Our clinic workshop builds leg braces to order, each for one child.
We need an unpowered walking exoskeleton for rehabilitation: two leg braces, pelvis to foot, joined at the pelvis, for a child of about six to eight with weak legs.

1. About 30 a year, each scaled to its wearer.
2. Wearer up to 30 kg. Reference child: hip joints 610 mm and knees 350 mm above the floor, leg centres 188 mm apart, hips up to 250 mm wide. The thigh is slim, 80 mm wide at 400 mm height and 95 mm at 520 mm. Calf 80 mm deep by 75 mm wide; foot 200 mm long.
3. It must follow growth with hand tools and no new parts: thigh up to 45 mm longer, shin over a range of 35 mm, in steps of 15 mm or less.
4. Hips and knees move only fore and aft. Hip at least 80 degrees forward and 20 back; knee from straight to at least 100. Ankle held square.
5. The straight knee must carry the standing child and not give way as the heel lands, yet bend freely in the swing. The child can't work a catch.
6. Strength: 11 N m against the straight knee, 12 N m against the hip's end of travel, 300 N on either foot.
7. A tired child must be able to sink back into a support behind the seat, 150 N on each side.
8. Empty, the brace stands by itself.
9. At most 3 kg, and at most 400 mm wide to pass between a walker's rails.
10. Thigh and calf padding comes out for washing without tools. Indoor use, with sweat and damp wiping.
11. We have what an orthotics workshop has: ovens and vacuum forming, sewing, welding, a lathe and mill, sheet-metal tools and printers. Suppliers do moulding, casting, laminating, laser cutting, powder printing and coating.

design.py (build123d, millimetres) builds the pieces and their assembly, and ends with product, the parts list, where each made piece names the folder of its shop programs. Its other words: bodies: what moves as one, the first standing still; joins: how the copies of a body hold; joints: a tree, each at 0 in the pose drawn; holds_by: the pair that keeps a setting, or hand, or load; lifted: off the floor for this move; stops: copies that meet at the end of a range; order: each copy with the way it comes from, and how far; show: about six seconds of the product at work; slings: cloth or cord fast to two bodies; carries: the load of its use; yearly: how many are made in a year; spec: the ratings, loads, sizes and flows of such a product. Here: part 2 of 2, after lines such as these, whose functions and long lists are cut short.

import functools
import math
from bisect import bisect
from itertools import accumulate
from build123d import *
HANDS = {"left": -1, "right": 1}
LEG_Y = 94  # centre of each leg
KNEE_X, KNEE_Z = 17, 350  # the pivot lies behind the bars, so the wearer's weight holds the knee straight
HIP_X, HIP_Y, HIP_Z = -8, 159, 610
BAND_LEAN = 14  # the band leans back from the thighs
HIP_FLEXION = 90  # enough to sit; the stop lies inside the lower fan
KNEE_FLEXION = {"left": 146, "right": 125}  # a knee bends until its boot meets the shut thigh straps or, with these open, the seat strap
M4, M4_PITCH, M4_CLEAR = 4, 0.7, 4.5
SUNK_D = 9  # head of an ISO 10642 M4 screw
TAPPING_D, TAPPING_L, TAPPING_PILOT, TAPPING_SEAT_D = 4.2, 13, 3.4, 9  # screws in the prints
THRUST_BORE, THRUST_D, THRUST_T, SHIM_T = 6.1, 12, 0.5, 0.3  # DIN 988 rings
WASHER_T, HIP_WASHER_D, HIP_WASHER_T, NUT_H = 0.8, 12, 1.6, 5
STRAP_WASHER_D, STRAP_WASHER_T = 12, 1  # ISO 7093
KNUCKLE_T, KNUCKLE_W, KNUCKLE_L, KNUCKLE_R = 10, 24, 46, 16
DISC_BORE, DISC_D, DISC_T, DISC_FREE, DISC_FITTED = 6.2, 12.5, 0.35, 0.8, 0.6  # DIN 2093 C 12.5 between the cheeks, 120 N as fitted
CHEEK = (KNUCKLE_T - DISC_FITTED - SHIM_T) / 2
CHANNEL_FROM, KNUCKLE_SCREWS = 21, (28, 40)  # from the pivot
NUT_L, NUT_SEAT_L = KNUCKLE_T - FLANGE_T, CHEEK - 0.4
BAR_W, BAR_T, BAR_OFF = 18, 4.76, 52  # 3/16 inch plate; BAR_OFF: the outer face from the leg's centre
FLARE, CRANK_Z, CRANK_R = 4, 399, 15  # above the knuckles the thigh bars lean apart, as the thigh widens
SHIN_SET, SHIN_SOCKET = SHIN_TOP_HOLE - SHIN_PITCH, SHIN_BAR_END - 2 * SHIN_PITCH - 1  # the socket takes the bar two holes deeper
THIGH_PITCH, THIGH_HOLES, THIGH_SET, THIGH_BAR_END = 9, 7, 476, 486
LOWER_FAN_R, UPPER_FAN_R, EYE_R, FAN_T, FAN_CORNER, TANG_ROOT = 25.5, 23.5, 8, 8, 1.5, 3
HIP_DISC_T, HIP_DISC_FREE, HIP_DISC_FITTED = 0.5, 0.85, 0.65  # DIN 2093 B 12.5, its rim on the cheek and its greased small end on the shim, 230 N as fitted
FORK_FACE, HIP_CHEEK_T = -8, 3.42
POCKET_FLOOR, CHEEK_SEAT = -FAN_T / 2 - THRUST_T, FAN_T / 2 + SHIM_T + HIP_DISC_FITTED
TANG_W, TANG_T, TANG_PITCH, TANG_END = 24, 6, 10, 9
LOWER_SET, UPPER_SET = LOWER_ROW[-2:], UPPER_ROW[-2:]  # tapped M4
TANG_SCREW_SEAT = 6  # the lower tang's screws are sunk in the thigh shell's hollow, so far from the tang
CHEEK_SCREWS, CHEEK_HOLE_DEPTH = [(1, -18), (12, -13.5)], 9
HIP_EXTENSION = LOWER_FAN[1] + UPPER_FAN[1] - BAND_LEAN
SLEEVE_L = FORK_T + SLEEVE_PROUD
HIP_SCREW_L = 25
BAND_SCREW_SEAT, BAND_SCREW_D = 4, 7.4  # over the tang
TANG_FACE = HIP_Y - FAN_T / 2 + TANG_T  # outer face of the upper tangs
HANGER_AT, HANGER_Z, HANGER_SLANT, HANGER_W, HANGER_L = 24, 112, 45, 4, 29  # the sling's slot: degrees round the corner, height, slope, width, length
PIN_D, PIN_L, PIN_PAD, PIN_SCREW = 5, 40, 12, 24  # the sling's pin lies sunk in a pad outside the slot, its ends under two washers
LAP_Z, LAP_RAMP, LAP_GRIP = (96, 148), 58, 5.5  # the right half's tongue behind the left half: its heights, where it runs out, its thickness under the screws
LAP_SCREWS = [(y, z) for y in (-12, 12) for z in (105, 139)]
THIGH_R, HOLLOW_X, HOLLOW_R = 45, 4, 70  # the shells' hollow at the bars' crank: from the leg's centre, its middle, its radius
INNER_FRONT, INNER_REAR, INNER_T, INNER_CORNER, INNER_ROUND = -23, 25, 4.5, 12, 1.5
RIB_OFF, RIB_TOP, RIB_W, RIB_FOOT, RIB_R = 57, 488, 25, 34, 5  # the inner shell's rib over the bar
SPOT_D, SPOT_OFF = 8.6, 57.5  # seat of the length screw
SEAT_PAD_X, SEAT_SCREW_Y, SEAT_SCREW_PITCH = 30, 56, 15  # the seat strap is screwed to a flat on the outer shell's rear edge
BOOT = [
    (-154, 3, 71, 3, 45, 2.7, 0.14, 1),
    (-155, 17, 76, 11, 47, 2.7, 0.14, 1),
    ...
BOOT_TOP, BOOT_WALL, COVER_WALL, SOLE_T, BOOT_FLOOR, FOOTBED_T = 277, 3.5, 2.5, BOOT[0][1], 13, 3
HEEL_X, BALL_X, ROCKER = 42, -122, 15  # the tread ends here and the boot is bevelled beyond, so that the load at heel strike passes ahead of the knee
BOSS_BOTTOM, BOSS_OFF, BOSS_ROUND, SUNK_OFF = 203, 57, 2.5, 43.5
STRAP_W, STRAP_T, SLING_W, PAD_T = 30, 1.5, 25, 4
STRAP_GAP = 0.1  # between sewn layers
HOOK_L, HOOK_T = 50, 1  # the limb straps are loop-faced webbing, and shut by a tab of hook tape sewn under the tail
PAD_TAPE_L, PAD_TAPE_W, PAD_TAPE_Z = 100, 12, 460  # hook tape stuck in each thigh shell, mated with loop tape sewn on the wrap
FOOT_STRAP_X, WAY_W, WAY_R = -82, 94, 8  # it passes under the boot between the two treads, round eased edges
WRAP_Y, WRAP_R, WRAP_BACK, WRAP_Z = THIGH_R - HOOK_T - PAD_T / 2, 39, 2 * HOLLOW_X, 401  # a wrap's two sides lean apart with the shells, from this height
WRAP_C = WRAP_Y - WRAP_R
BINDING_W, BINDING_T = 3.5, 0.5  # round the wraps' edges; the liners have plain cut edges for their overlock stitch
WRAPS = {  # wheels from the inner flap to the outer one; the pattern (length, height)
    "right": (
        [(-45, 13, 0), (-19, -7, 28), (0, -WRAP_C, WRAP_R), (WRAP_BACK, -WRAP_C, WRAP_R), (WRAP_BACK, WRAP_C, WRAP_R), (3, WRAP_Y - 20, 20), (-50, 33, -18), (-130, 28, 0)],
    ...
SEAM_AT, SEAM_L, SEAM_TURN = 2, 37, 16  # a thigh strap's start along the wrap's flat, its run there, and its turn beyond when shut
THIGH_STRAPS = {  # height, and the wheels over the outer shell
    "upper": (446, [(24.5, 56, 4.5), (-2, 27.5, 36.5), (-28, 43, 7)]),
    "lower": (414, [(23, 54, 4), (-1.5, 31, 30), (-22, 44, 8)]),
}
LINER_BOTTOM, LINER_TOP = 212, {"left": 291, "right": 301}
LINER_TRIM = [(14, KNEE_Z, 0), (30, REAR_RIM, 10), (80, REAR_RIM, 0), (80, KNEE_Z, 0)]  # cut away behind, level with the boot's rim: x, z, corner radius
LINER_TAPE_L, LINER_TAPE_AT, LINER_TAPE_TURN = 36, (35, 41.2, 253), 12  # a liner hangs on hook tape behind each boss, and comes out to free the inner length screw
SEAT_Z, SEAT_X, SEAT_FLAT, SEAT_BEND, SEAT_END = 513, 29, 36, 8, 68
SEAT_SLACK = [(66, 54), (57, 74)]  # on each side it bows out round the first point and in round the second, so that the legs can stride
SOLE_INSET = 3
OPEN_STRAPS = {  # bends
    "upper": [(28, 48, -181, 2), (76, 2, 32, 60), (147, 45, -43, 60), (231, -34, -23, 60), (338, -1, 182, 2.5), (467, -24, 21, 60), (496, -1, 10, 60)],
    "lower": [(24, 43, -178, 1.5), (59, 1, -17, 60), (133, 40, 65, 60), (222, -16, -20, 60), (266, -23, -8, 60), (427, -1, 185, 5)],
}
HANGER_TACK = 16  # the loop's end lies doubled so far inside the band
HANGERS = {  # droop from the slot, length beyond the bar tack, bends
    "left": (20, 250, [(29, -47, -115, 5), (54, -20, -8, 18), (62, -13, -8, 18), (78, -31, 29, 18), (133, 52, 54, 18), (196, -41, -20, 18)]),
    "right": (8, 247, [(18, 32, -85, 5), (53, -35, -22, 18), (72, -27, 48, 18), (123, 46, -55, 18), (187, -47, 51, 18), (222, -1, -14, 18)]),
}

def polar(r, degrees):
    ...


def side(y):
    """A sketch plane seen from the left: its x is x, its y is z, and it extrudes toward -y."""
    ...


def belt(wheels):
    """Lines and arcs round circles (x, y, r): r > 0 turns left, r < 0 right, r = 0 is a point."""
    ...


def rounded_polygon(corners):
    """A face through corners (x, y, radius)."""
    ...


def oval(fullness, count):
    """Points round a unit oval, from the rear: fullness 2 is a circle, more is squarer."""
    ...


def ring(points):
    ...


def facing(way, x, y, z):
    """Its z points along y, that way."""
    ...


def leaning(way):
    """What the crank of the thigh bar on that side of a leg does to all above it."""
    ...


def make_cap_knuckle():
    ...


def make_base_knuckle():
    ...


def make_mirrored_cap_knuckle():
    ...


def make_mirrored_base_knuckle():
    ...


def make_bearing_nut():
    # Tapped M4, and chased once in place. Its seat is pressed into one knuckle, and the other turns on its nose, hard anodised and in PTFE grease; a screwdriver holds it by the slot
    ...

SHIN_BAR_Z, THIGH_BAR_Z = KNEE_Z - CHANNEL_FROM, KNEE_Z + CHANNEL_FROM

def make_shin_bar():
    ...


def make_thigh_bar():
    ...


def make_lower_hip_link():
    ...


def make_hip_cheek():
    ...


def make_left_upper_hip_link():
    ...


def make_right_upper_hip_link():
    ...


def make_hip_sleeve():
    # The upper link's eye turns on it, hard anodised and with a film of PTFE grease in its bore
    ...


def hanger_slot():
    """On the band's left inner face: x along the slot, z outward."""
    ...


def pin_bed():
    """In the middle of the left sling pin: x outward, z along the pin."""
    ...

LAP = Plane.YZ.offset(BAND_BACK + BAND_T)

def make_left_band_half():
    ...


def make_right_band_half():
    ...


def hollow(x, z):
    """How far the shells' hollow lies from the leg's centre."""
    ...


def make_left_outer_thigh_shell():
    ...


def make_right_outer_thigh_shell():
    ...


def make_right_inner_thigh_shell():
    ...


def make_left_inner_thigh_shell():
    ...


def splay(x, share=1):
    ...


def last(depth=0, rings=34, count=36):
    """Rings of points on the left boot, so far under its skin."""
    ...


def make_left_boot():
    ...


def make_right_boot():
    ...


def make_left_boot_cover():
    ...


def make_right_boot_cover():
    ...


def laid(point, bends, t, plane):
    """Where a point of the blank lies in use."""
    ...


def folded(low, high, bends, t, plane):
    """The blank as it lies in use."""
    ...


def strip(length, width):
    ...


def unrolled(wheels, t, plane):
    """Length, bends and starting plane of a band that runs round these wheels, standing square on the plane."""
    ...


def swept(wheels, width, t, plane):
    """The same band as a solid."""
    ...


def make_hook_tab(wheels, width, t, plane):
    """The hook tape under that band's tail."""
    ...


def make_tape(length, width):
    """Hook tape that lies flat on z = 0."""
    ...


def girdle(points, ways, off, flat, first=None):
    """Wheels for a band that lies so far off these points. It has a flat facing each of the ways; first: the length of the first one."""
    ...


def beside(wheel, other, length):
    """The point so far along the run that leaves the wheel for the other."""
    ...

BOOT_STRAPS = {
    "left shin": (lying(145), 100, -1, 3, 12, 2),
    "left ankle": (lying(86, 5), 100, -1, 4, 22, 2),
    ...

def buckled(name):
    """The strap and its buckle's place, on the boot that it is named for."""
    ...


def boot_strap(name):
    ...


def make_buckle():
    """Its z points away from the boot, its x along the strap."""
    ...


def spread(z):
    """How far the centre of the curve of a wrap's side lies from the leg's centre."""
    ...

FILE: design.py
def pattern(hand):
    return Edge.make_spline(WRAPS[hand][1], periodic=True)


def wrap(hand):
    """Foam faced with cloth; it lies round the thigh with both flaps to the front."""
    wheels, outline = WRAPS[hand][0], pattern(hand)
    _, bends, start = unrolled(wheels, PAD_T, Plane(Location((0, 0, WRAP_Z), (HANDS[hand] * FLARE, 0, 0))))
    inner = [x for x, _, _ in wheels].index(WRAP_BACK)
    back = sum(e.length for e in belt(wheels)[: 2 * inner]) + WRAP_C
    bends[inner:] = [(back + (at - back) / math.cos(math.radians(2 * FLARE)), -2 * FLARE, angle, r) for at, _, angle, r in bends[inner:]]
    points = outline.positions([k / 400 for k in range(400)])
    first, tip = (points.index(end(points, key=lambda p: p.X)) for end in (min, max))
    points, tip = points[first:] + points[:first], (tip - first) % len(points)
    return Edge.make_spline(points[1:tip]), Edge.make_spline(points[:tip:-1]), bends, PAD_T, start


def make_binding(hand):
    """Tape that is folded over the wrap's edge and overlocked."""
    outline, (_, _, *lie), face = pattern(hand), wrap(hand), PAD_T / 2
    half = [(0, face), (BINDING_W, face), (BINDING_W, face + BINDING_T), (-BINDING_T, face + BINDING_T)]
    section, count, rows = half + [(v, -w) for v, w in half[::-1]], round(outline.length / 3), []
    for k in range(count):
        place, inward = laid(outline @ (k / count), *lie), Vector(0, 0, 1).cross(outline % (k / count))
        rows.append([(place * Pos(inward * v + Vector(0, 0, w))).position for v, w in section])
    rails = [ring(list(points)).edge() for points in zip(*rows)]
    with BuildPart() as part:
        add(Solid(Shell([Face.make_surface_from_curves(rails[k - 1], rail) for k, rail in enumerate(rails)])), clean=False)
    return part.part


# Thigh straps: each is sewn level to its wrap under the outer shell's front edge. It goes round the front, over the inner shell, behind the thigh,
# over the outer shell and on over itself, hook on loop, so that it binds both shells to the thigh and its seam carries none of the pull.


def seam(hand, z):
    """Where a strap at that height begins: x along it, z toward the wrap."""
    wheels = WRAPS[hand][0]
    run = belt(wheels)[2 * [x for x, _, _ in wheels].index(WRAP_BACK) + 4]
    out = (run % 0).cross(Vector(0, 0, HANDS[hand]))
    start = run @ 0 + (run % 0) * SEAM_AT + out * (PAD_T + STRAP_T) / 2 + Vector(0, HANDS[hand] * (spread(z) - WRAP_C), z)
    return Plane(start, x_dir=run % 0, z_dir=-out)


def thigh_strap(which):
    z, outer = THIGH_STRAPS[which]
    root, off, top = seam("right", z), (PAD_T + STRAP_T) / 2, z + STRAP_W / 2
    nose, (x, y, r) = root.from_local_coords((SEAM_L, 0, SEAM_TURN)), WRAPS["right"][0][1]
    front = [(nose.X, nose.Y, SEAM_TURN), (x, y + WRAP_C - spread(z), r + off)]
    edge = (rear := INNER_REAR - INNER_T / 2, -hollow(rear, top) - INNER_T / 2, INNER_T / 2 + STRAP_T)
    rib = [(way * BAR_W / 2, WRAP_C - spread(top) - RIB_OFF + RIB_R, RIB_R + STRAP_T / 2) for way in (-1, 1)]
    back = [(WRAP_BACK, way * spread(z), WRAP_R + off) for way in (-1, 1)]
    under = [*front, *rib, edge, back[0]]
    *over, beyond_tip = [(x, y, r + STRAP_T + HOOK_T) for x, y, r in under]
    return [(root.origin.X, root.origin.Y, 0), *under, back[1], *outer, *over, beside(over[-1], beyond_tip, 12)], STRAP_W, STRAP_T, Plane.XY.offset(z)


def hanging(which):
    length = unrolled(thigh_strap(which)[0], STRAP_T, Plane.XY)[0]
    return *strip(length, STRAP_W), OPEN_STRAPS[which], STRAP_T, seam("left", THIGH_STRAPS[which][0])


def open_tab(which):
    low, _, *lie = hanging(which)
    return laid(Vector(low.length - HOOK_L / 2, 0, STRAP_T / 2), *lie)


def liner(hand):
    """It lies in the boot's calf; its ends lap at the front."""
    row = min(last(BOOT_WALL, 60, 72), key=lambda row: abs(row[0].Z - LINER_BOTTOM - 2))
    wheels = girdle(row, [180 + 36 * k for k in range(10)], -PAD_T / 2, PAD_T + 0.5)
    run, r = belt(wheels[1:3])[0], 5 * PAD_T
    curl = run @ 0 + Vector(0, 0, 1).cross(run % 0) * r
    path = [(min(p.X for p in row) + 3 * PAD_T, 3 * PAD_T, 0), (curl.X, curl.Y, r), *wheels[2:], beside(wheels[-1], wheels[0], 3 * PAD_T)]
    return path, LINER_TOP[hand] - LINER_BOTTOM, PAD_T, Plane.XY.offset((LINER_TOP[hand] + LINER_BOTTOM) / 2)


def trimmed_liner(hand):
    with BuildPart() as part:
        add(swept(*liner(hand)))
        extrude(side(0) * rounded_polygon(LINER_TRIM), LEG_Y, both=True, mode=Mode.SUBTRACT)
    return part.part


def sole(inset):
    """The outline of the left sole, so far inside its edge."""
    x0, _, x1, _, half, fullness, taper, share = BOOT[0]
    return Face(ring([(x := (x0 + x1) / 2 + ((x1 - x0) / 2 - inset) * c, (half * (1 - taper * c) - inset) * s + splay(x, share)) for c, s in oval(fullness, 36)]))


def make_footbed():
    """Turned over, it is the right foot's."""
    with BuildPart() as part:
        extrude(sole(BOOT_WALL), FOOTBED_T, dir=(0, 0, 1))
    return part.part


def tread(front, rear):
    """Turned over, it is the right foot's."""
    with BuildPart() as part:
        with BuildSketch() as outline:
            add(sole(SOLE_INSET))
            with Locations(((front + rear) / 2, 0)):
                Rectangle(rear - front, 2 * LEG_Y, mode=Mode.INTERSECT)
            fillet(outline.vertices(), SOLE_INSET)
        extrude(amount=SOLE_T)
    return part.part


def make_sole():
    return tread(FOOT_STRAP_X + STRAP_W / 2 + 1, HEEL_X)


def make_toe_sole():
    return tread(BALL_X, FOOT_STRAP_X - STRAP_W / 2 - 1)


def hanger(hand):
    """A run of the sling: its bar-tacked loop is pushed out through the band and takes the pin, and the rest twists down to the seat strap."""
    slot, half, (droop, more, bends) = hanger_slot(), (STRAP_T + STRAP_GAP) / 2, HANGERS[hand]
    flip = (lambda v: Vector(v.X, -v.Y, v.Z)) if hand == "right" else Vector
    r, loop, lip = 2 * STRAP_T, (PIN_D + STRAP_T) / 2, Vector(HANGER_W, 0.5)
    pin, neck = (0, PIN_PAD - PIN_D / 2, loop), PIN_PAD - PIN_D / 2 - math.sqrt((loop + r) ** 2 + (STRAP_T + STRAP_GAP) ** 2 - (r + half) ** 2)
    tail, run = (tuple(lip + Vector(*polar(HANGER_W + off, 180 + droop)) + Vector(*polar(HANGER_TACK, 270 + droop)))[:2] for off in (-half, half))
    end = [(*tail, 0), (lip.X, lip.Y, half - HANGER_W), (r + half, neck, -r), pin, (-r - half, neck, -r), (lip.X, lip.Y, HANGER_W + half), (*run, 0)]
    along = -flip(slot.y_dir)
    length, tucks, start = unrolled(end, STRAP_T, Plane(flip(slot.origin), x_dir=along, z_dir=along.cross(flip(slot.z_dir))))
    return *strip(length + more, SLING_W), tucks + [(length + at, *rest) for at, *rest in bends], STRAP_T, start


def seat_strap(hand):
    # Each half is sewn to its run of the sling and screwed to its outer thigh shell. They lap at the wearer's width
    r, step, face, turn = WRAP_R + PAD_T / 2 + BINDING_T + STRAP_T / 2, 4 * STRAP_T, SEAT_PAD_X + STRAP_T / 2, 1.5 * STRAP_T
    slack = [(SEAT_X + SEAT_BEND, SEAT_FLAT, -SEAT_BEND), (*SEAT_SLACK[0], SEAT_BEND), (*SEAT_SLACK[1], -SEAT_BEND), (WRAP_BACK, LEG_Y + spread(SEAT_Z), r)]
    slack += [(face + turn, LEG_Y + SEAT_SCREW_Y - STRAP_WASHER_D / 2 - 1, -turn), (face, LEG_Y + SEAT_END, 0)]
    if hand == "left":
        lap = [(SEAT_X - step, -step, step), (SEAT_X - STRAP_T + step, step / 3, -step), (SEAT_X - STRAP_T, SEAT_FLAT, 0)]
        wheels = [*((x, -y, r) for x, y, r in slack[::-1]), *lap]
    else:
        wheels = [*((x, y, -r) for x, y, r in slack[::-1]), (SEAT_X, step / 3, 0)]
    return wheels, STRAP_W, STRAP_T, Plane.XY.offset(SEAT_Z)


def screwed_on(hand):
    with BuildPart() as part:
        add(swept(*seat_strap(hand)))
        with BuildSketch(Plane.YZ.offset(SEAT_PAD_X)):
            with Locations((HANDS[hand] * (LEG_Y + SEAT_SCREW_Y), SEAT_Z)), GridLocations(0, SEAT_SCREW_PITCH, 1, 2):
                Circle(M4_CLEAR / 2)
        extrude(amount=STRAP_T, mode=Mode.SUBTRACT)
    return part.part


def make_left_shin_strap():
    return swept(*boot_strap("left shin"))


def make_right_shin_strap():
    return swept(*boot_strap("right shin"))


def make_left_ankle_strap():
    return swept(*boot_strap("left ankle"))


def make_right_ankle_strap():
    return swept(*boot_strap("right ankle"))


def make_left_foot_strap():
    return swept(*boot_strap("left foot"))


def make_right_foot_strap():
    return swept(*boot_strap("right foot"))


def make_left_calf_liner():
    return trimmed_liner("left")


def make_right_calf_liner():
    return trimmed_liner("right")


def make_left_thigh_wrap():
    return folded(*wrap("left"))


def make_right_thigh_wrap():
    return folded(*wrap("right"))


def make_left_upper_thigh_strap():
    return folded(*hanging("upper"))


def make_left_lower_thigh_strap():
    return folded(*hanging("lower"))


def make_right_upper_thigh_strap():
    return swept(*thigh_strap("upper"))


def make_right_lower_thigh_strap():
    return swept(*thigh_strap("lower"))


def make_left_sling_run():
    return folded(*hanger("left"))


def make_right_sling_run():
    return folded(*hanger("right"))


def make_left_seat_strap():
    return screwed_on("left")


def make_right_seat_strap():
    return screwed_on("right")


# Standard parts, along z


def cross_recess(top):
    for plane in (Plane.XZ, Plane.YZ):
        yield Solid.extrude(plane.offset(-0.45) * rounded_polygon([(-2.3, top + 0.1, 0), (-0.7, top - 2.4, 0), (0.7, top - 2.4, 0), (2.3, top + 0.1, 0)]), plane.z_dir * 0.9)


def make_pan_screw(length, d=M4, head=3.1, tip=(1.55, 0.45)):
    """ISO 7045 M4; tip: the radius and length of its point."""
    with BuildPart() as part:
        with BuildSketch(Plane.XZ):
            with BuildLine():
                Polyline((0, head), (0, -length), (tip[0], -length), (d / 2, tip[1] - length), (d / 2, 0), (4, 0), (4, head - 1.7))
                ThreePointArc((4, head - 1.7), (2.2, head - 0.45), (0, head))
            make_face()
        revolve(axis=Axis.Z)
        for cut in cross_recess(head):
            add(cut, mode=Mode.SUBTRACT)
    return part.part


def make_tapping_screw():
    return make_pan_screw(TAPPING_L, TAPPING_D, 3.5, (0.4, 3.4))


def make_socket_screw(length, sunk=False):
    """ISO 4762 M4 or, sunk, ISO 10642 M4."""
    with BuildPart() as part:
        Cylinder(2, length, align=(Align.CENTER, Align.CENTER, Align.MAX))
        chamfer(part.edges().sort_by(Axis.Z)[0], 0.45)
        if sunk:
            Cone(2, SUNK_D / 2, SUNK_D / 2 - 2, align=(Align.CENTER, Align.CENTER, Align.MAX))
        else:
            Cylinder(3.5, 4, align=(Align.CENTER, Align.CENTER, Align.MIN))
        with BuildSketch(Plane.XY.offset(0 if sunk else 4)):
            RegularPolygon(1.25 if sunk else 1.5, 6, major_radius=False)
        extrude(amount=-2 if sunk else -2.5, mode=Mode.SUBTRACT)
    return part.part


def make_ring(bore, d, height):
    """A washer or a shim."""
    with BuildPart() as part:
        with BuildSketch():
            Circle(d / 2)
            Circle(bore / 2, mode=Mode.SUBTRACT)
        extrude(amount=height)
    return part.part


def make_pin():
    """ISO 2338."""
    with BuildPart() as part:
        Cylinder(PIN_D / 2, PIN_L, align=(Align.CENTER, Align.CENTER, Align.MIN))
        chamfer(part.edges().filter_by(GeomType.CIRCLE), 0.5)
    return part.part


def make_disc_spring(t, fitted):
    """DIN 2093, at its fitted height."""
    with BuildPart() as part:
        with BuildSketch(Plane.XZ):
            Polygon((DISC_D / 2, 0), (DISC_D / 2, t), (DISC_BORE / 2, fitted), (DISC_BORE / 2, fitted - t), align=None)
        revolve(axis=Axis.Z)
    return part.part


def make_lock_nut():
    """ISO 10511 M4."""
    with BuildPart() as part:
        with BuildSketch():
            RegularPolygon(3.5, 6, major_radius=False)
        extrude(amount=3.2)
        Cylinder(3.3, NUT_H, align=(Align.CENTER, Align.CENTER, Align.MIN))
        Cylinder(2, 3 * NUT_H, mode=Mode.SUBTRACT)
    return part.part


# Places

LEFT, RIGHT = (Location((0, hand * LEG_Y, 0)) for hand in HANDS.values())
PELVIS = Location((HIP_X, 0, HIP_Z), (0, BAND_LEAN, 0))
SIDES = [(-1, -1), (-1, 1), (1, -1), (1, 1)]  # leg and outward way of the hinges: left outer, left inner, right inner, right outer
OUTER, INNER = (SIDES[0], SIDES[3]), SIDES[1:3]
BAR_YS = [leg * LEG_Y + way * (BAR_OFF - BAR_T / 2) - BAR_T / 2 for leg, way in SIDES]
# Both outer hinges have their channels to the left; the left inner one is the same hinge upside down, the right inner one its mirror image.
HINGES = [Location((KNEE_X, y + BAR_T * (k == 1), KNEE_Z), (180 * (k == 1), 0, 0)) for k, y in enumerate(BAR_YS)]
SAME_HAND = [HINGES[k] for k in (0, 1, 3)]
PIVOTS = [hinge * (facing(1, 0, 0, 0) if k == 3 else facing(-1, 0, KNUCKLE_T, 0)) for k, hinge in enumerate(HINGES)]
KNUCKLE_HOLES = [hinge * facing(-1, -KNEE_X, 0, up * z * (-1 if k == 1 else 1)) for k, hinge in enumerate(HINGES) for up in (1, -1) for z in KNUCKLE_SCREWS]
HIPS = [Location((HIP_X, hand * HIP_Y, HIP_Z)) for hand in HANDS.values()]
HIP_AXES = [hip * facing(1, 0, 0, 0) for hip in HIPS]
HIP_HEADS, HIP_NUTS = ([hip * facing(way * hand, 0, FORK_FACE + SLEEVE_L * (way * hand > 0), 0) for hip, hand in zip(HIPS, HANDS.values())] for way in (1, -1))
LOWER_TANG_HOLES = [facing(-hand, HIP_X, hand * (HIP_Y - TANG_T / 2), HIP_Z - z) for hand in HANDS.values() for z in LOWER_SET]
UPPER_TANG_HOLES = [PELVIS * facing(hand, 0, hand * TANG_FACE, z) for hand in HANDS.values() for z in UPPER_SET]
PINS = [PELVIS * Plane(*(Vector(v.X, -hand * v.Y, v.Z) for v in (bed.origin, bed.x_dir, bed.z_dir))).location for bed in [pin_bed()] for hand in HANDS.values()]
STRAP_SEATS = [pin * Location((PIN_D / 2, 0, way * PIN_SCREW), (0, 90, 0)) for pin in PINS for way in (-1, 1)]
STRAP_SEATS += [Location((SEAT_PAD_X + STRAP_T, hand * (LEG_Y + SEAT_SCREW_Y), SEAT_Z + way * SEAT_SCREW_PITCH / 2), (0, 90, 0)) for hand in HANDS.values() for way in (-1, 1)]


def on_shins(sides, off):
    return [facing(way, 0, leg * LEG_Y + way * off, SHIN_SET) for leg, way in sides]


def on_thighs(sides, off, x=0, z=THIGH_SET):
    return [Pos(0, leg * LEG_Y) * leaning(way) * facing(way, x, way * off, z) for leg, way in sides]


def in_calves():
    """On the liners' outsides, behind the bosses; z points to the boot."""
    x, y, z = LINER_TAPE_AT
    return [Location((x, leg * LEG_Y + way * y, z), (0, 0, -way * LINER_TAPE_TURN)) * facing(way, 0, 0, 0) for leg, way in SIDES]


if __name__ == "__main__":
    cap, base, thigh_bar, shin_bar, bearing_nut = make_cap_knuckle(), make_base_knuckle(), make_thigh_bar(), make_shin_bar(), make_bearing_nut()
    lower_link, hip_cheek, sleeve, buckle = make_lower_hip_link(), make_hip_cheek(), make_hip_sleeve(), make_buckle()
    footbed, rubber, toe_rubber = make_footbed(), make_sole(), make_toe_sole()
    screw_8, screw_10, hip_screw = (make_pan_screw(length) for length in (8, 10, HIP_SCREW_L))
    sunk_10, sunk_12 = (make_socket_screw(length, sunk=True) for length in (10, 12))
    band_screw, tapping_screw, nut, pin = make_socket_screw(10), make_tapping_screw(), make_lock_nut(), make_pin()
    washer, hip_washer, strap_washer = make_ring(4.3, 9, WASHER_T), make_ring(4.3, HIP_WASHER_D, HIP_WASHER_T), make_ring(4.3, STRAP_WASHER_D, STRAP_WASHER_T)
    thrust, shim = (make_ring(THRUST_BORE, THRUST_D, t) for t in (THRUST_T, SHIM_T))
    hip_spring, disc_spring = make_disc_spring(HIP_DISC_T, HIP_DISC_FITTED), make_disc_spring(DISC_T, DISC_FITTED)
    pad_tape, liner_tape, flat_tab = make_tape(PAD_TAPE_W, PAD_TAPE_L), make_tape(PAD_TAPE_W, LINER_TAPE_L), make_tape(HOOK_L, STRAP_W)
    inward, soles = Rot(180, 0, 0), (LEFT, RIGHT * Location((0, 0, SOLE_T), (180, 0, 0)))
    assembly = Compound(children=[
        PELVIS * make_left_band_half(),  # Left band half-1
        PELVIS * make_right_band_half(),  # Right band half-1
        PELVIS * Location((0, -HIP_Y, 0)) * make_left_upper_hip_link(),  # Left upper hip link-1
        PELVIS * Location((0, HIP_Y, 0)) * make_right_upper_hip_link(),  # Right upper hip link-1
        *[hip * lower_link for hip in HIPS],  # Lower hip link
        *[hip * hip_cheek for hip in HIPS],  # Hip cheek
        *[hip * facing(1, x, CHEEK_SEAT + HIP_CHEEK_T, z) * screw_10 for hip in HIPS for x, z in CHEEK_SCREWS],  # Cheek screw
        *[hip * Pos(0, 0, FORK_FACE) * sleeve for hip in HIP_AXES],  # Hip sleeve
        *[hip * Pos(0, 0, POCKET_FLOOR) * thrust for hip in HIP_AXES],  # Hip thrust washer
        *[hip * Pos(0, 0, FAN_T / 2) * shim for hip in HIP_AXES],  # Hip shim
        *[hip * Pos(0, 0, CHEEK_SEAT) * inward * hip_spring for hip in HIP_AXES],  # Hip disc spring
        *[hip * hip_screw for hip in HIP_HEADS],  # Hip pivot screw
        *[hip * hip_washer for hip in HIP_NUTS],  # Hip washer
        *[hip * Pos(0, 0, HIP_WASHER_T) * nut for hip in HIP_NUTS],  # Hip lock nut
        *[place * Pos(0, 0, BAND_SCREW_SEAT) * band_screw for place in UPPER_TANG_HOLES],  # Band screw
        *[PELVIS * LAP.location * Pos(y, z, LAP_GRIP) * tapping_screw for y, z in LAP_SCREWS],  # Lap screw
        *[place * Pos(0, 0, TANG_SCREW_SEAT) * sunk_12 for place in LOWER_TANG_HOLES],  # Tang screw
        LEFT * make_left_outer_thigh_shell(),  # Left outer thigh shell-1
        RIGHT * make_right_outer_thigh_shell(),  # Right outer thigh shell-1
        LEFT * leaning(1) * make_left_inner_thigh_shell(),  # Left inner thigh shell-1
        RIGHT * leaning(-1) * make_right_inner_thigh_shell(),  # Right inner thigh shell-1
        *[Location((0, leg * LEG_Y + way * BAR_OFF, THIGH_BAR_Z), (0, 0, 180 * (way > 0))) * thigh_bar for leg, way in SIDES],  # Thigh bar
        *[Location((0, y, SHIN_BAR_Z), (0, 180, 0)) * shin_bar for y in BAR_YS],  # Shin bar
        *[place * screw_10 for place in on_thighs(OUTER, SPOT_OFF) + on_thighs(INNER, RIB_OFF)],  # Thigh length screw
        *[place * screw_10 for place in on_shins(OUTER, BOSS_OFF)],  # Shin length screw
        *[place * inward * sunk_10 for place in on_shins(INNER, SUNK_OFF)],  # Inner shin screw
        *[hinge * cap for hinge in SAME_HAND],  # Cap knuckle
        *[hinge * base for hinge in SAME_HAND],  # Base knuckle
        HINGES[2] * make_mirrored_cap_knuckle(),  # Mirrored cap knuckle-1
        HINGES[2] * make_mirrored_base_knuckle(),  # Mirrored base knuckle-1
        *[place * screw_10 for place in KNUCKLE_HOLES],  # Knuckle screw
        *[pivot * bearing_nut for pivot in PIVOTS],  # Knee bearing nut
        *[pivot * Pos(0, 0, CHEEK) * disc_spring for pivot in PIVOTS],  # Knee disc spring
        *[pivot * Pos(0, 0, CHEEK + DISC_FITTED) * shim for pivot in PIVOTS],  # Knee shim
        *[pivot * Pos(0, 0, NUT_L) * washer for pivot in PIVOTS],  # Knee washer
        *[pivot * Pos(0, 0, NUT_L + WASHER_T) * screw_8 for pivot in PIVOTS],  # Knee pivot screw
        LEFT * make_left_boot(),  # Left boot-1
        RIGHT * make_right_boot(),  # Right boot-1
        LEFT * make_left_boot_cover(),  # Left boot cover-1
        RIGHT * make_right_boot_cover(),  # Right boot cover-1
        *[place * rubber for place in soles],  # Sole
        *[place * toe_rubber for place in soles],  # Toe sole
        *[Pos(0, 0, BOOT_FLOOR) * place * footbed for place in (LEFT, RIGHT * Location((0, 0, FOOTBED_T), (180, 0, 0)))],  # Footbed
        LEFT * make_left_calf_liner(),  # Left calf liner-1
        RIGHT * make_right_calf_liner(),  # Right calf liner-1
        LEFT * make_left_shin_strap(),  # Left shin strap-1
        LEFT * make_left_ankle_strap(),  # Left ankle strap-1
        LEFT * make_left_foot_strap(),  # Left foot strap-1
        RIGHT * make_right_shin_strap(),  # Right shin strap-1
        RIGHT * make_right_ankle_strap(),  # Right ankle strap-1
        RIGHT * make_right_foot_strap(),  # Right foot strap-1
        *[(LEFT if "left" in name else RIGHT) * buckled(name)[1] * buckle for name in BOOT_STRAPS],  # Buckle
        LEFT * make_left_thigh_wrap(),  # Left thigh wrap-1
        RIGHT * make_right_thigh_wrap(),  # Right thigh wrap-1
        LEFT * make_left_upper_thigh_strap(),  # Left upper thigh strap-1
        LEFT * make_left_lower_thigh_strap(),  # Left lower thigh strap-1
        RIGHT * make_right_upper_thigh_strap(),  # Right upper thigh strap-1
        RIGHT * make_right_lower_thigh_strap(),  # Right lower thigh strap-1
        PELVIS * make_left_sling_run(),  # Left sling run-1
        PELVIS * make_right_sling_run(),  # Right sling run-1
        Location((0, 0, 0)) * make_left_seat_strap(),  # Left seat strap-1
        Location((0, 0, 0)) * make_right_seat_strap(),  # Right seat strap-1
        *[place * Pos(0, 0, -PIN_L / 2) * pin for place in PINS],  # Sling pin
        *[place * strap_washer for place in STRAP_SEATS],  # Sling washer
        *[place * Pos(0, 0, STRAP_WASHER_T) * tapping_screw for place in STRAP_SEATS],  # Sling screw
        LEFT * make_binding("left"),  # Left wrap binding-1
        RIGHT * make_binding("right"),  # Right wrap binding-1
        *[place * pad_tape for place in on_thighs(SIDES, THIGH_R - HOOK_T, HOLLOW_X, PAD_TAPE_Z)],  # Pad hook tape
        *[place * liner_tape for place in in_calves()],  # Liner hook tape
        LEFT * make_hook_tab(*boot_strap("left shin")),  # Left shin hook tape-1
        LEFT * make_hook_tab(*boot_strap("left ankle")),  # Left ankle hook tape-1
        LEFT * make_hook_tab(*boot_strap("left foot")),  # Left foot hook tape-1
        RIGHT * make_hook_tab(*boot_strap("right shin")),  # Right shin hook tape-1
        RIGHT * make_hook_tab(*boot_strap("right ankle")),  # Right ankle hook tape-1
        RIGHT * make_hook_tab(*boot_strap("right foot")),  # Right foot hook tape-1
        *[LEFT * open_tab(which) * flat_tab for which in THIGH_STRAPS],  # Left thigh hook tape
        RIGHT * make_hook_tab(*thigh_strap("upper")),  # Right upper thigh hook tape-1
        RIGHT * make_hook_tab(*thigh_strap("lower")),  # Right lower thigh hook tape-1
    ])


def copies(name, *numbers):
    return [f"{name}-{n}" for n in numbers or [1]]


def made(material, finish, *names, **more):
    return {name: {"folder": name.lower().replace(" ", "_"), "material": material, "finish": finish, **more} for name in names}


def both(*names):
    return [f"{hand} {name}" for name in names for hand in ("Left", "Right")]


def put(what, way, travel):
    return {"put": what if isinstance(what, list) else [what], "from": list(way), "travel": travel}


UP, DOWN = (0, 0, 1), (0, 0, -1)
CAPS = ["Cap knuckle-1", "Cap knuckle-2", "Mirrored cap knuckle-1", "Cap knuckle-3"]
BASES = ["Base knuckle-1", "Base knuckle-2", "Mirrored base knuckle-1", "Base knuckle-3"]
THIGH_KNUCKLES, SHIN_KNUCKLES = [BASES[0], *CAPS[1:3], BASES[3]], [CAPS[0], *BASES[1:3], CAPS[3]]
NUT_KNUCKLES = [*BASES[:3], CAPS[3]]
LEGS = {"Left": (0, 1), "Right": (3, 2)}  # outer and inner hinge
SHELLS = ["Left outer thigh shell-1", "Left inner thigh shell-1", "Right inner thigh shell-1", "Right outer thigh shell-1"]
BOOT_STRAP_NAMES = [f"{name.capitalize()} strap-1" for name in BOOT_STRAPS]
HOOK_TABS = {name: name.replace("strap", "hook tape") for name in [*BOOT_STRAP_NAMES, *(f"Right {which} thigh strap-1" for which in THIGH_STRAPS)]}
HOOK_TABS |= {f"Left {which} thigh strap-1": f"Left thigh hook tape-{n}" for n, which in enumerate(THIGH_STRAPS, 1)}


def pair(name, n):
    return copies(name, 2 * n - 1, 2 * n)


def threaded(*names):
    return [{"put": [name], "in_place": "threaded"} for name in names]


def axis_of(place):
    return tuple(Plane(place).z_dir)


def hinge_half(k, upper):
    """What moves with the thigh's or the shin's knuckle of that hinge."""
    knuckle = (THIGH_KNUCKLES if upper else SHIN_KNUCKLES)[k]
    out = [knuckle, f"{'Thigh' if upper else 'Shin'} bar-{k + 1}", *pair("Knuckle screw", 2 * k + 2 - upper)]
    if knuckle in NUT_KNUCKLES:
        out += [f"Knee {name}-{k + 1}" for name in ("bearing nut", "disc spring", "shim", "washer", "pivot screw")]
    return out


def knee_steps(k):
    channel, head = (0, 1 if k == 1 else -1, 0), (0, SIDES[k][1], 0)
    held, free = (BASES[k], CAPS[k]) if k < 3 else (CAPS[k], BASES[k])
    steps = [{"put": [held]}, put(f"Knee bearing nut-{k + 1}", [-v for v in head], 12), put(f"Knee disc spring-{k + 1}", head, 8), put(f"Knee shim-{k + 1}", head, 8), put(free, head, 12)]
    steps += [put(f"Knee washer-{k + 1}", head, 5), put(f"Knee pivot screw-{k + 1}", head, 12), *(put(f"{name} bar-{k + 1}", channel, 8) for name in ("Thigh", "Shin"))]
    return {"group": f"knee hinge {k + 1}", "steps": [*steps, put(copies("Knuckle screw", *range(4 * k + 1, 4 * k + 5)), channel, 14)]}


def hip_steps(hand, n):
    out, within = ((0, way * HANDS[hand.lower()], 0) for way in (1, -1))
    stack = [f"Hip sleeve-{n}", f"Hip thrust washer-{n}", f"{hand} upper hip link-1", f"Hip shim-{n}", f"Hip disc spring-{n}", f"Hip cheek-{n}", pair("Cheek screw", n)]
    steps = [{"put": [f"Lower hip link-{n}"]}, *(put(name, (0, 1, 0), 20) for name in stack)]
    return {"group": f"{hand} hip hinge", "steps": [*steps, put(f"Hip pivot screw-{n}", out, 35), put(f"Hip washer-{n}", within, 18), put(f"Hip lock nut-{n}", within, 18)]}


def leg_steps(hand, n):
    outer, inner = LEGS[hand]
    out, within = (0, SIDES[outer][1], 0), (0, SIDES[inner][1], 0)
    steps = [
        {"put": [f"{hand} boot-1"]}, put([f"Sole-{n}", f"Toe sole-{n}"], DOWN, 10), {"put": [f"Footbed-{n}"], "path": [[0, 0, 6], [-240, 0, 0]]},
        put(f"@knee hinge {inner + 1}", UP, 60), put(f"Inner shin screw-{n}", out, 14), put(f"@knee hinge {outer + 1}", UP, 60), put(f"Shin length screw-{n}", out, 14),
    ]
    for k, screw in ((outer, n), (inner, n + 2)):
        across = Vector(axis_of(on_thighs(SIDES, 0)[k]))
        steps += [put(SHELLS[k], axis_of(leaning(SIDES[k][1])), 90), put(f"Thigh length screw-{screw}", across, 20), put(f"Pad hook tape-{k + 1}", -across, 10)]
    steps += [put(f"@{hand} hip hinge", UP, 50), put(pair("Tang screw", n), within, 16), *(put(f"Liner hook tape-{k + 1}", -Vector(axis_of(in_calves()[k])), 10) for k in (outer, inner))]
    steps += [{"put": [f"{hand} boot cover-1"], "path": [[-8, 0, 8], [-160, 0, 20]]}, put(f"{hand} calf liner-1", UP, 450)]
    for k, name in enumerate(BOOT_STRAPS):
        if hand.lower() in name:
            steps += [put(f"Buckle-{k + 1}", axis_of(buckled(name)[1]), 20), *threaded(BOOT_STRAP_NAMES[k], HOOK_TABS[BOOT_STRAP_NAMES[k]])]
    steps += [put(f"{hand} thigh wrap-1", UP, 320), *threaded(f"{hand} wrap binding-1")]
    steps += threaded(*(name for which in THIGH_STRAPS for strap in [f"{hand} {which} thigh strap-1"] for name in (strap, HOOK_TABS[strap])))
    return [knee_steps(outer), knee_steps(inner), hip_steps(hand, n), {"group": f"{hand} leg", "steps": steps}]


bodies = {"pelvis": [f"{name}-1" for name in both("band half", "upper hip link", "sling run")]}

for n, (hand, hinges) in enumerate(LEGS.items(), 1):
    bodies[f"{hand.lower()} thigh"] = [
        *(f"{hand} {name}-1" for name in ("outer thigh shell", "inner thigh shell", "thigh wrap", "wrap binding", "seat strap")),
        *(name for strap, tab in HOOK_TABS.items() if hand in strap and "thigh" in strap for name in (strap, tab)),
        f"Lower hip link-{n}", *(f"Hip {name}-{n}" for name in ("cheek", "sleeve", "thrust washer", "shim", "disc spring", "pivot screw", "washer", "lock nut")),
        *pair("Cheek screw", n), *pair("Tang screw", n), *pair("Sling washer", n + 2), *pair("Sling screw", n + 2), *copies("Thigh length screw", n, n + 2),
        *(copy for k in hinges for copy in (*hinge_half(k, True), f"Pad hook tape-{k + 1}")),
    ]
    bodies[f"{hand.lower()} shank"] = [
        *(f"{hand} {name}-1" for name in ("boot", "boot cover", "calf liner")),
        *(name for strap in BOOT_STRAP_NAMES if hand in strap for name in (strap, HOOK_TABS[strap])),
        *(f"{name}-{n}" for name in ("Sole", "Toe sole", "Footbed", "Shin length screw", "Inner shin screw")), *copies("Buckle", 3 * n - 2, 3 * n - 1, 3 * n),
        *(copy for k in hinges for copy in (*hinge_half(k, False), f"Liner hook tape-{k + 1}")),
    ]

WHITE, GREY, BLUE, BLACK, STEEL = "white plastic", "#96969a anodised", "#1f5cb8 fabric", "#17171b fabric", "stainless steel"
product = {
    "name": "Passive lower limb rehabilitation exoskeleton for a child",
    "yearly": 30,
    "pieces": {
        **made("PETG", WHITE, *both("band half", "outer thigh shell", "inner thigh shell")),
        # Uprights and hinges carry the wearer, so they are metal under their colour
        **made("aluminium 6061-T6", "white paint", *both("upper hip link"), "Lower hip link", "Hip cheek", "Thigh bar", "Shin bar"),
        **made("aluminium 6061-T6", GREY, "Cap knuckle", "Base knuckle", "Mirrored cap knuckle", "Mirrored base knuckle"),
        **made("aluminium 5052-H32", "white paint", "Buckle"),  # plastic bars so slim would break under a hand's pull
        **made("PA12", "white paint", *both("boot", "boot cover")),  # taller than the filament printer's room, so sintered
        **made("stainless steel 303", STEEL, "Knee bearing nut", threads=[{"male": False, "d": M4, "pitch": M4_PITCH, "from": [0, 0, 0], "to": [0, 0, NUT_L]}]),
        **made("brass C360", "brass", "Hip sleeve"),
        **made("rubber", "#c8c8c8 rubber", "Sole", "Toe sole"),
        **made("foam", "#8a8c90 fabric", "Footbed"),
        **made("foam", BLUE, *both("thigh wrap"), inside="#6e6472 fabric"),
        **made("foam", BLUE, "Left calf liner"),
        **made("foam", "#6e6472 fabric", "Right calf liner", inside=BLUE),
        **made("fabric", BLACK, *both("shin strap", "ankle strap", "foot strap", "upper thigh strap", "lower thigh strap", "sling run", "seat strap")),
        **{tab.rpartition("-")[0]: {"bought": f"sew-on hook tape {STRAP_W} x {HOOK_L}", "material": "fabric", "finish": BLACK, "grams": 0.5} for tab in HOOK_TABS.values()},
        "Pad hook tape": {"bought": f"self-adhesive hook tape with sew-on loop tape {PAD_TAPE_W} x {PAD_TAPE_L}", "material": "fabric", "finish": BLACK, "grams": 0.9},
        "Liner hook tape": {"bought": f"self-adhesive hook tape with sew-on loop tape {PAD_TAPE_W} x {LINER_TAPE_L}", "material": "fabric", "finish": BLACK, "grams": 0.4},
        **{name: {"bought": "fold-over binding tape 12 wide", "material": "fabric", "finish": "#3f7f9f fabric", "grams": 2} for name in both("wrap binding")},
        **{name: {"bought": "ISO7045 M4x10 with locking patch", "finish": STEEL} for name in ("Knuckle screw", "Shin length screw", "Thigh length screw", "Cheek screw")},
        "Knee pivot screw": {"bought": "ISO7045 M4x8 with locking patch", "finish": STEEL},
        "Hip pivot screw": {"bought": f"ISO7045 M4x{HIP_SCREW_L}", "finish": STEEL},
        "Tang screw": {"bought": "ISO10642 M4x12 with locking patch", "finish": STEEL},
        "Inner shin screw": {"bought": "ISO10642 M4x10 with locking patch", "finish": STEEL},
        "Band screw": {"bought": "ISO4762 M4x10 with locking patch", "finish": STEEL},
        **{name: {"bought": f"TAPPING {TAPPING_D}x{TAPPING_L}", "finish": STEEL} for name in ("Lap screw", "Sling screw")},
        "Sling pin": {"bought": f"ISO2338 {PIN_D}x{PIN_L}", "finish": STEEL},
        "Sling washer": {"bought": "large washer ISO 7093 M4", "material": "stainless steel 304", "finish": STEEL, "grams": 0.8},
        "Hip thrust washer": {"bought": f"nylon shim ring DIN 988 6 x {THRUST_D} x {THRUST_T}", "material": "PA6", "finish": WHITE, "grams": 0.05},
        **{name: {"bought": f"shim ring DIN 988 6 x {THRUST_D} x {SHIM_T}", "material": "stainless steel 304", "finish": STEEL, "grams": 0.2} for name in ("Hip shim", "Knee shim")},
        "Hip disc spring": {"bought": f"disc spring DIN 2093 B {DISC_D} x {DISC_BORE} x {HIP_DISC_T}, free height {HIP_DISC_FREE}", "material": "stainless spring steel 301", "finish": STEEL, "grams": 0.36},
        "Knee disc spring": {"bought": f"disc spring DIN 2093 C {DISC_D} x {DISC_BORE} x {DISC_T}, free height {DISC_FREE}", "material": "stainless spring steel 301", "finish": STEEL, "grams": 0.25},
        "Knee washer": {"bought": "ISO7089 M4", "finish": STEEL},
        "Hip washer": {"bought": "heavy washer DIN 7349 M4", "material": "stainless steel 304", "finish": STEEL, "grams": 1.2},
        "Hip lock nut": {"bought": "ISO10511 M4", "finish": STEEL},
    },
    "bodies": bodies,
    "joins": [
        ["Left band half-1", "Right band half-1", "glue"],
        *([f"Knee bearing nut-{k + 1}", NUT_KNUCKLES[k], "press"] for k in range(4)),
        *([name, f"{hand} boot-1", "glue"] for n, hand in enumerate(LEGS, 1) for name in (f"Sole-{n}", f"Toe sole-{n}", f"Footbed-{n}")),  # contact adhesive
        *([strap, tab, "sew"] for strap, tab in HOOK_TABS.items()),
        *([name, f"Buckle-{k + 1}", "tie"] for k, name in enumerate(BOOT_STRAP_NAMES)),  # looped round a bar and sewn to itself
        *([name, f"{name.split()[0]} {shell}-1", "tie"] for name in BOOT_STRAP_NAMES for shell in ("boot", "boot cover")),  # drawn tight round both
        *([f"Pad hook tape-{k + 1}", shell, "glue"] for k, shell in enumerate(SHELLS)),
        *([f"{hand} thigh wrap-1", f"Pad hook tape-{k + 1}", "sew"] for hand, hinges in LEGS.items() for k in hinges),  # the loop half; it peels off the hook half for washing
        *([f"Liner hook tape-{k + 1}", f"{hand} {name}-1", how] for hand, hinges in LEGS.items() for k in hinges for name, how in (("boot", "glue"), ("calf liner", "sew"))),
        *([f"{hand} {name}-1", f"{hand} thigh wrap-1", "sew"] for hand in LEGS for name in ("wrap binding", "upper thigh strap", "lower thigh strap")),
        *([f"{hand} sling run-1", f"{hand} band half-1", "linked"] for hand in LEGS),  # its loop passes through the slot and round the pin
        *([f"{hand} sling run-1", f"{hand} seat strap-1", "sew"] for hand in LEGS),
        ["Left seat strap-1", "Right seat strap-1", "sew"],
    ],
    # The disc springs' drag, 0.35 N m a hip and 0.2 N m a knee, only keeps the empty brace standing
    "joints": [
        joint for n, (hand, way) in enumerate(HANDS.items(), 1) for joint in (
            {"name": f"{hand} hip", "type": "hinge", "on": "pelvis", "moves": f"{hand} thigh", "at": [HIP_X, way * HIP_Y, HIP_Z], "axis": [0, 1, 0], "range": [-HIP_EXTENSION, HIP_FLEXION],
             "holds_by": [f"Hip shim-{n}", f"{hand.capitalize()} upper hip link-1"], "lifted": True},
            {"name": f"{hand} knee", "type": "hinge", "on": f"{hand} thigh", "moves": f"{hand} shank", "at": [KNEE_X, way * LEG_Y, KNEE_Z], "axis": [0, -1, 0], "range": [0, KNEE_FLEXION[hand]],
             "holds_by": "hand", "lifted": True},
        )
    ],
    "stops": [
        stop for n, (hand, (k, _)) in enumerate(LEGS.items(), 1) for stop in (
            *({"joint": f"{hand.lower()} hip", "at": at, "between": [f"Lower hip link-{n}", f"{hand} upper hip link-1"]} for at in (-HIP_EXTENSION, HIP_FLEXION)),
            {"joint": f"{hand.lower()} knee", "at": 0, "between": [CAPS[k], BASES[k]]},
            {"joint": f"{hand.lower()} knee", "at": KNEE_FLEXION[hand.lower()], "between": [f"{hand} boot-1", "Left seat strap-1" if hand == "Left" else "Right upper thigh strap-1"]},
        )
    ],
    "slings": [["Left seat strap-1", "left thigh", "right thigh"], *([f"{hand} sling run-1", "pelvis", f"{hand.lower()} thigh"] for hand in LEGS)],
    # Tabs, bindings, straps and sling are sewn flat beforehand and go in with the piece that they are sewn to; here each has a step
    "order": [
        *leg_steps("Left", 1), *leg_steps("Right", 2),
        {"group": "band", "steps": [{"put": ["Left band half-1"]}, *(put(name, axis_of(PELVIS * LAP.location), 20) for name in ("Right band half-1", copies("Lap screw", 1, 2, 3, 4)))]},
        {"put": ["@Left leg"]}, put("@Right leg", (0, 1, 0), 100), put("@band", axis_of(PELVIS), 50),
        put(pair("Band screw", 1), (0, -1, 0), 25), put(pair("Band screw", 2), (0, 1, 0), 25),
        *(put(f"Sling pin-{n}", axis_of(seat), 10) for n, seat in zip((1, 2), STRAP_SEATS[::2])),
        *threaded(*(f"{name}-1" for name in both("seat strap", "sling run"))),
        *(put(pair(name, n), axis_of(seat), 16) for n, seat in enumerate(STRAP_SEATS[::2], 1) for name in ("Sling washer", "Sling screw")),
    ],
    "show": [
        {"move": {"left hip": 32, "left knee": 62, "right hip": -8}, "seconds": 0.8},
        {"move": {"left hip": 24, "left knee": 0, "right hip": -15, "right knee": 12}, "seconds": 0.7},
        {"move": {"left hip": -8, "right hip": 32, "right knee": 62}, "seconds": 1},
        {"move": {"left hip": -15, "left knee": 12, "right hip": 24, "right knee": 0}, "seconds": 0.7},
        {"move": {"left hip": 0, "left knee": 0, "right hip": 0}, "seconds": 0.6},
        {"move": {"left hip": HIP_FLEXION, "left knee": 90, "right hip": HIP_FLEXION, "right knee": 90}, "seconds": 1.4},
        {"move": {"left hip": 0, "left knee": 0, "right hip": 0, "right knee": 0}, "seconds": 1.2},
    ],
    "carries": [{"on": copies("Footbed", 1, 2), "newtons": 300}],
    "spec": {
        "grams": 2250,
        "loads": [  # a child of 30 kg: on one leg, against the stops, and sunk into the sling
            {"joint": "left knee", "newton_metres": 11}, {"joint": "left hip", "newton_metres": 12},
            *({"on": name, "newtons": 150, "way": DOWN} for name in pair("Sling pin", 1)),
        ],
    },
}
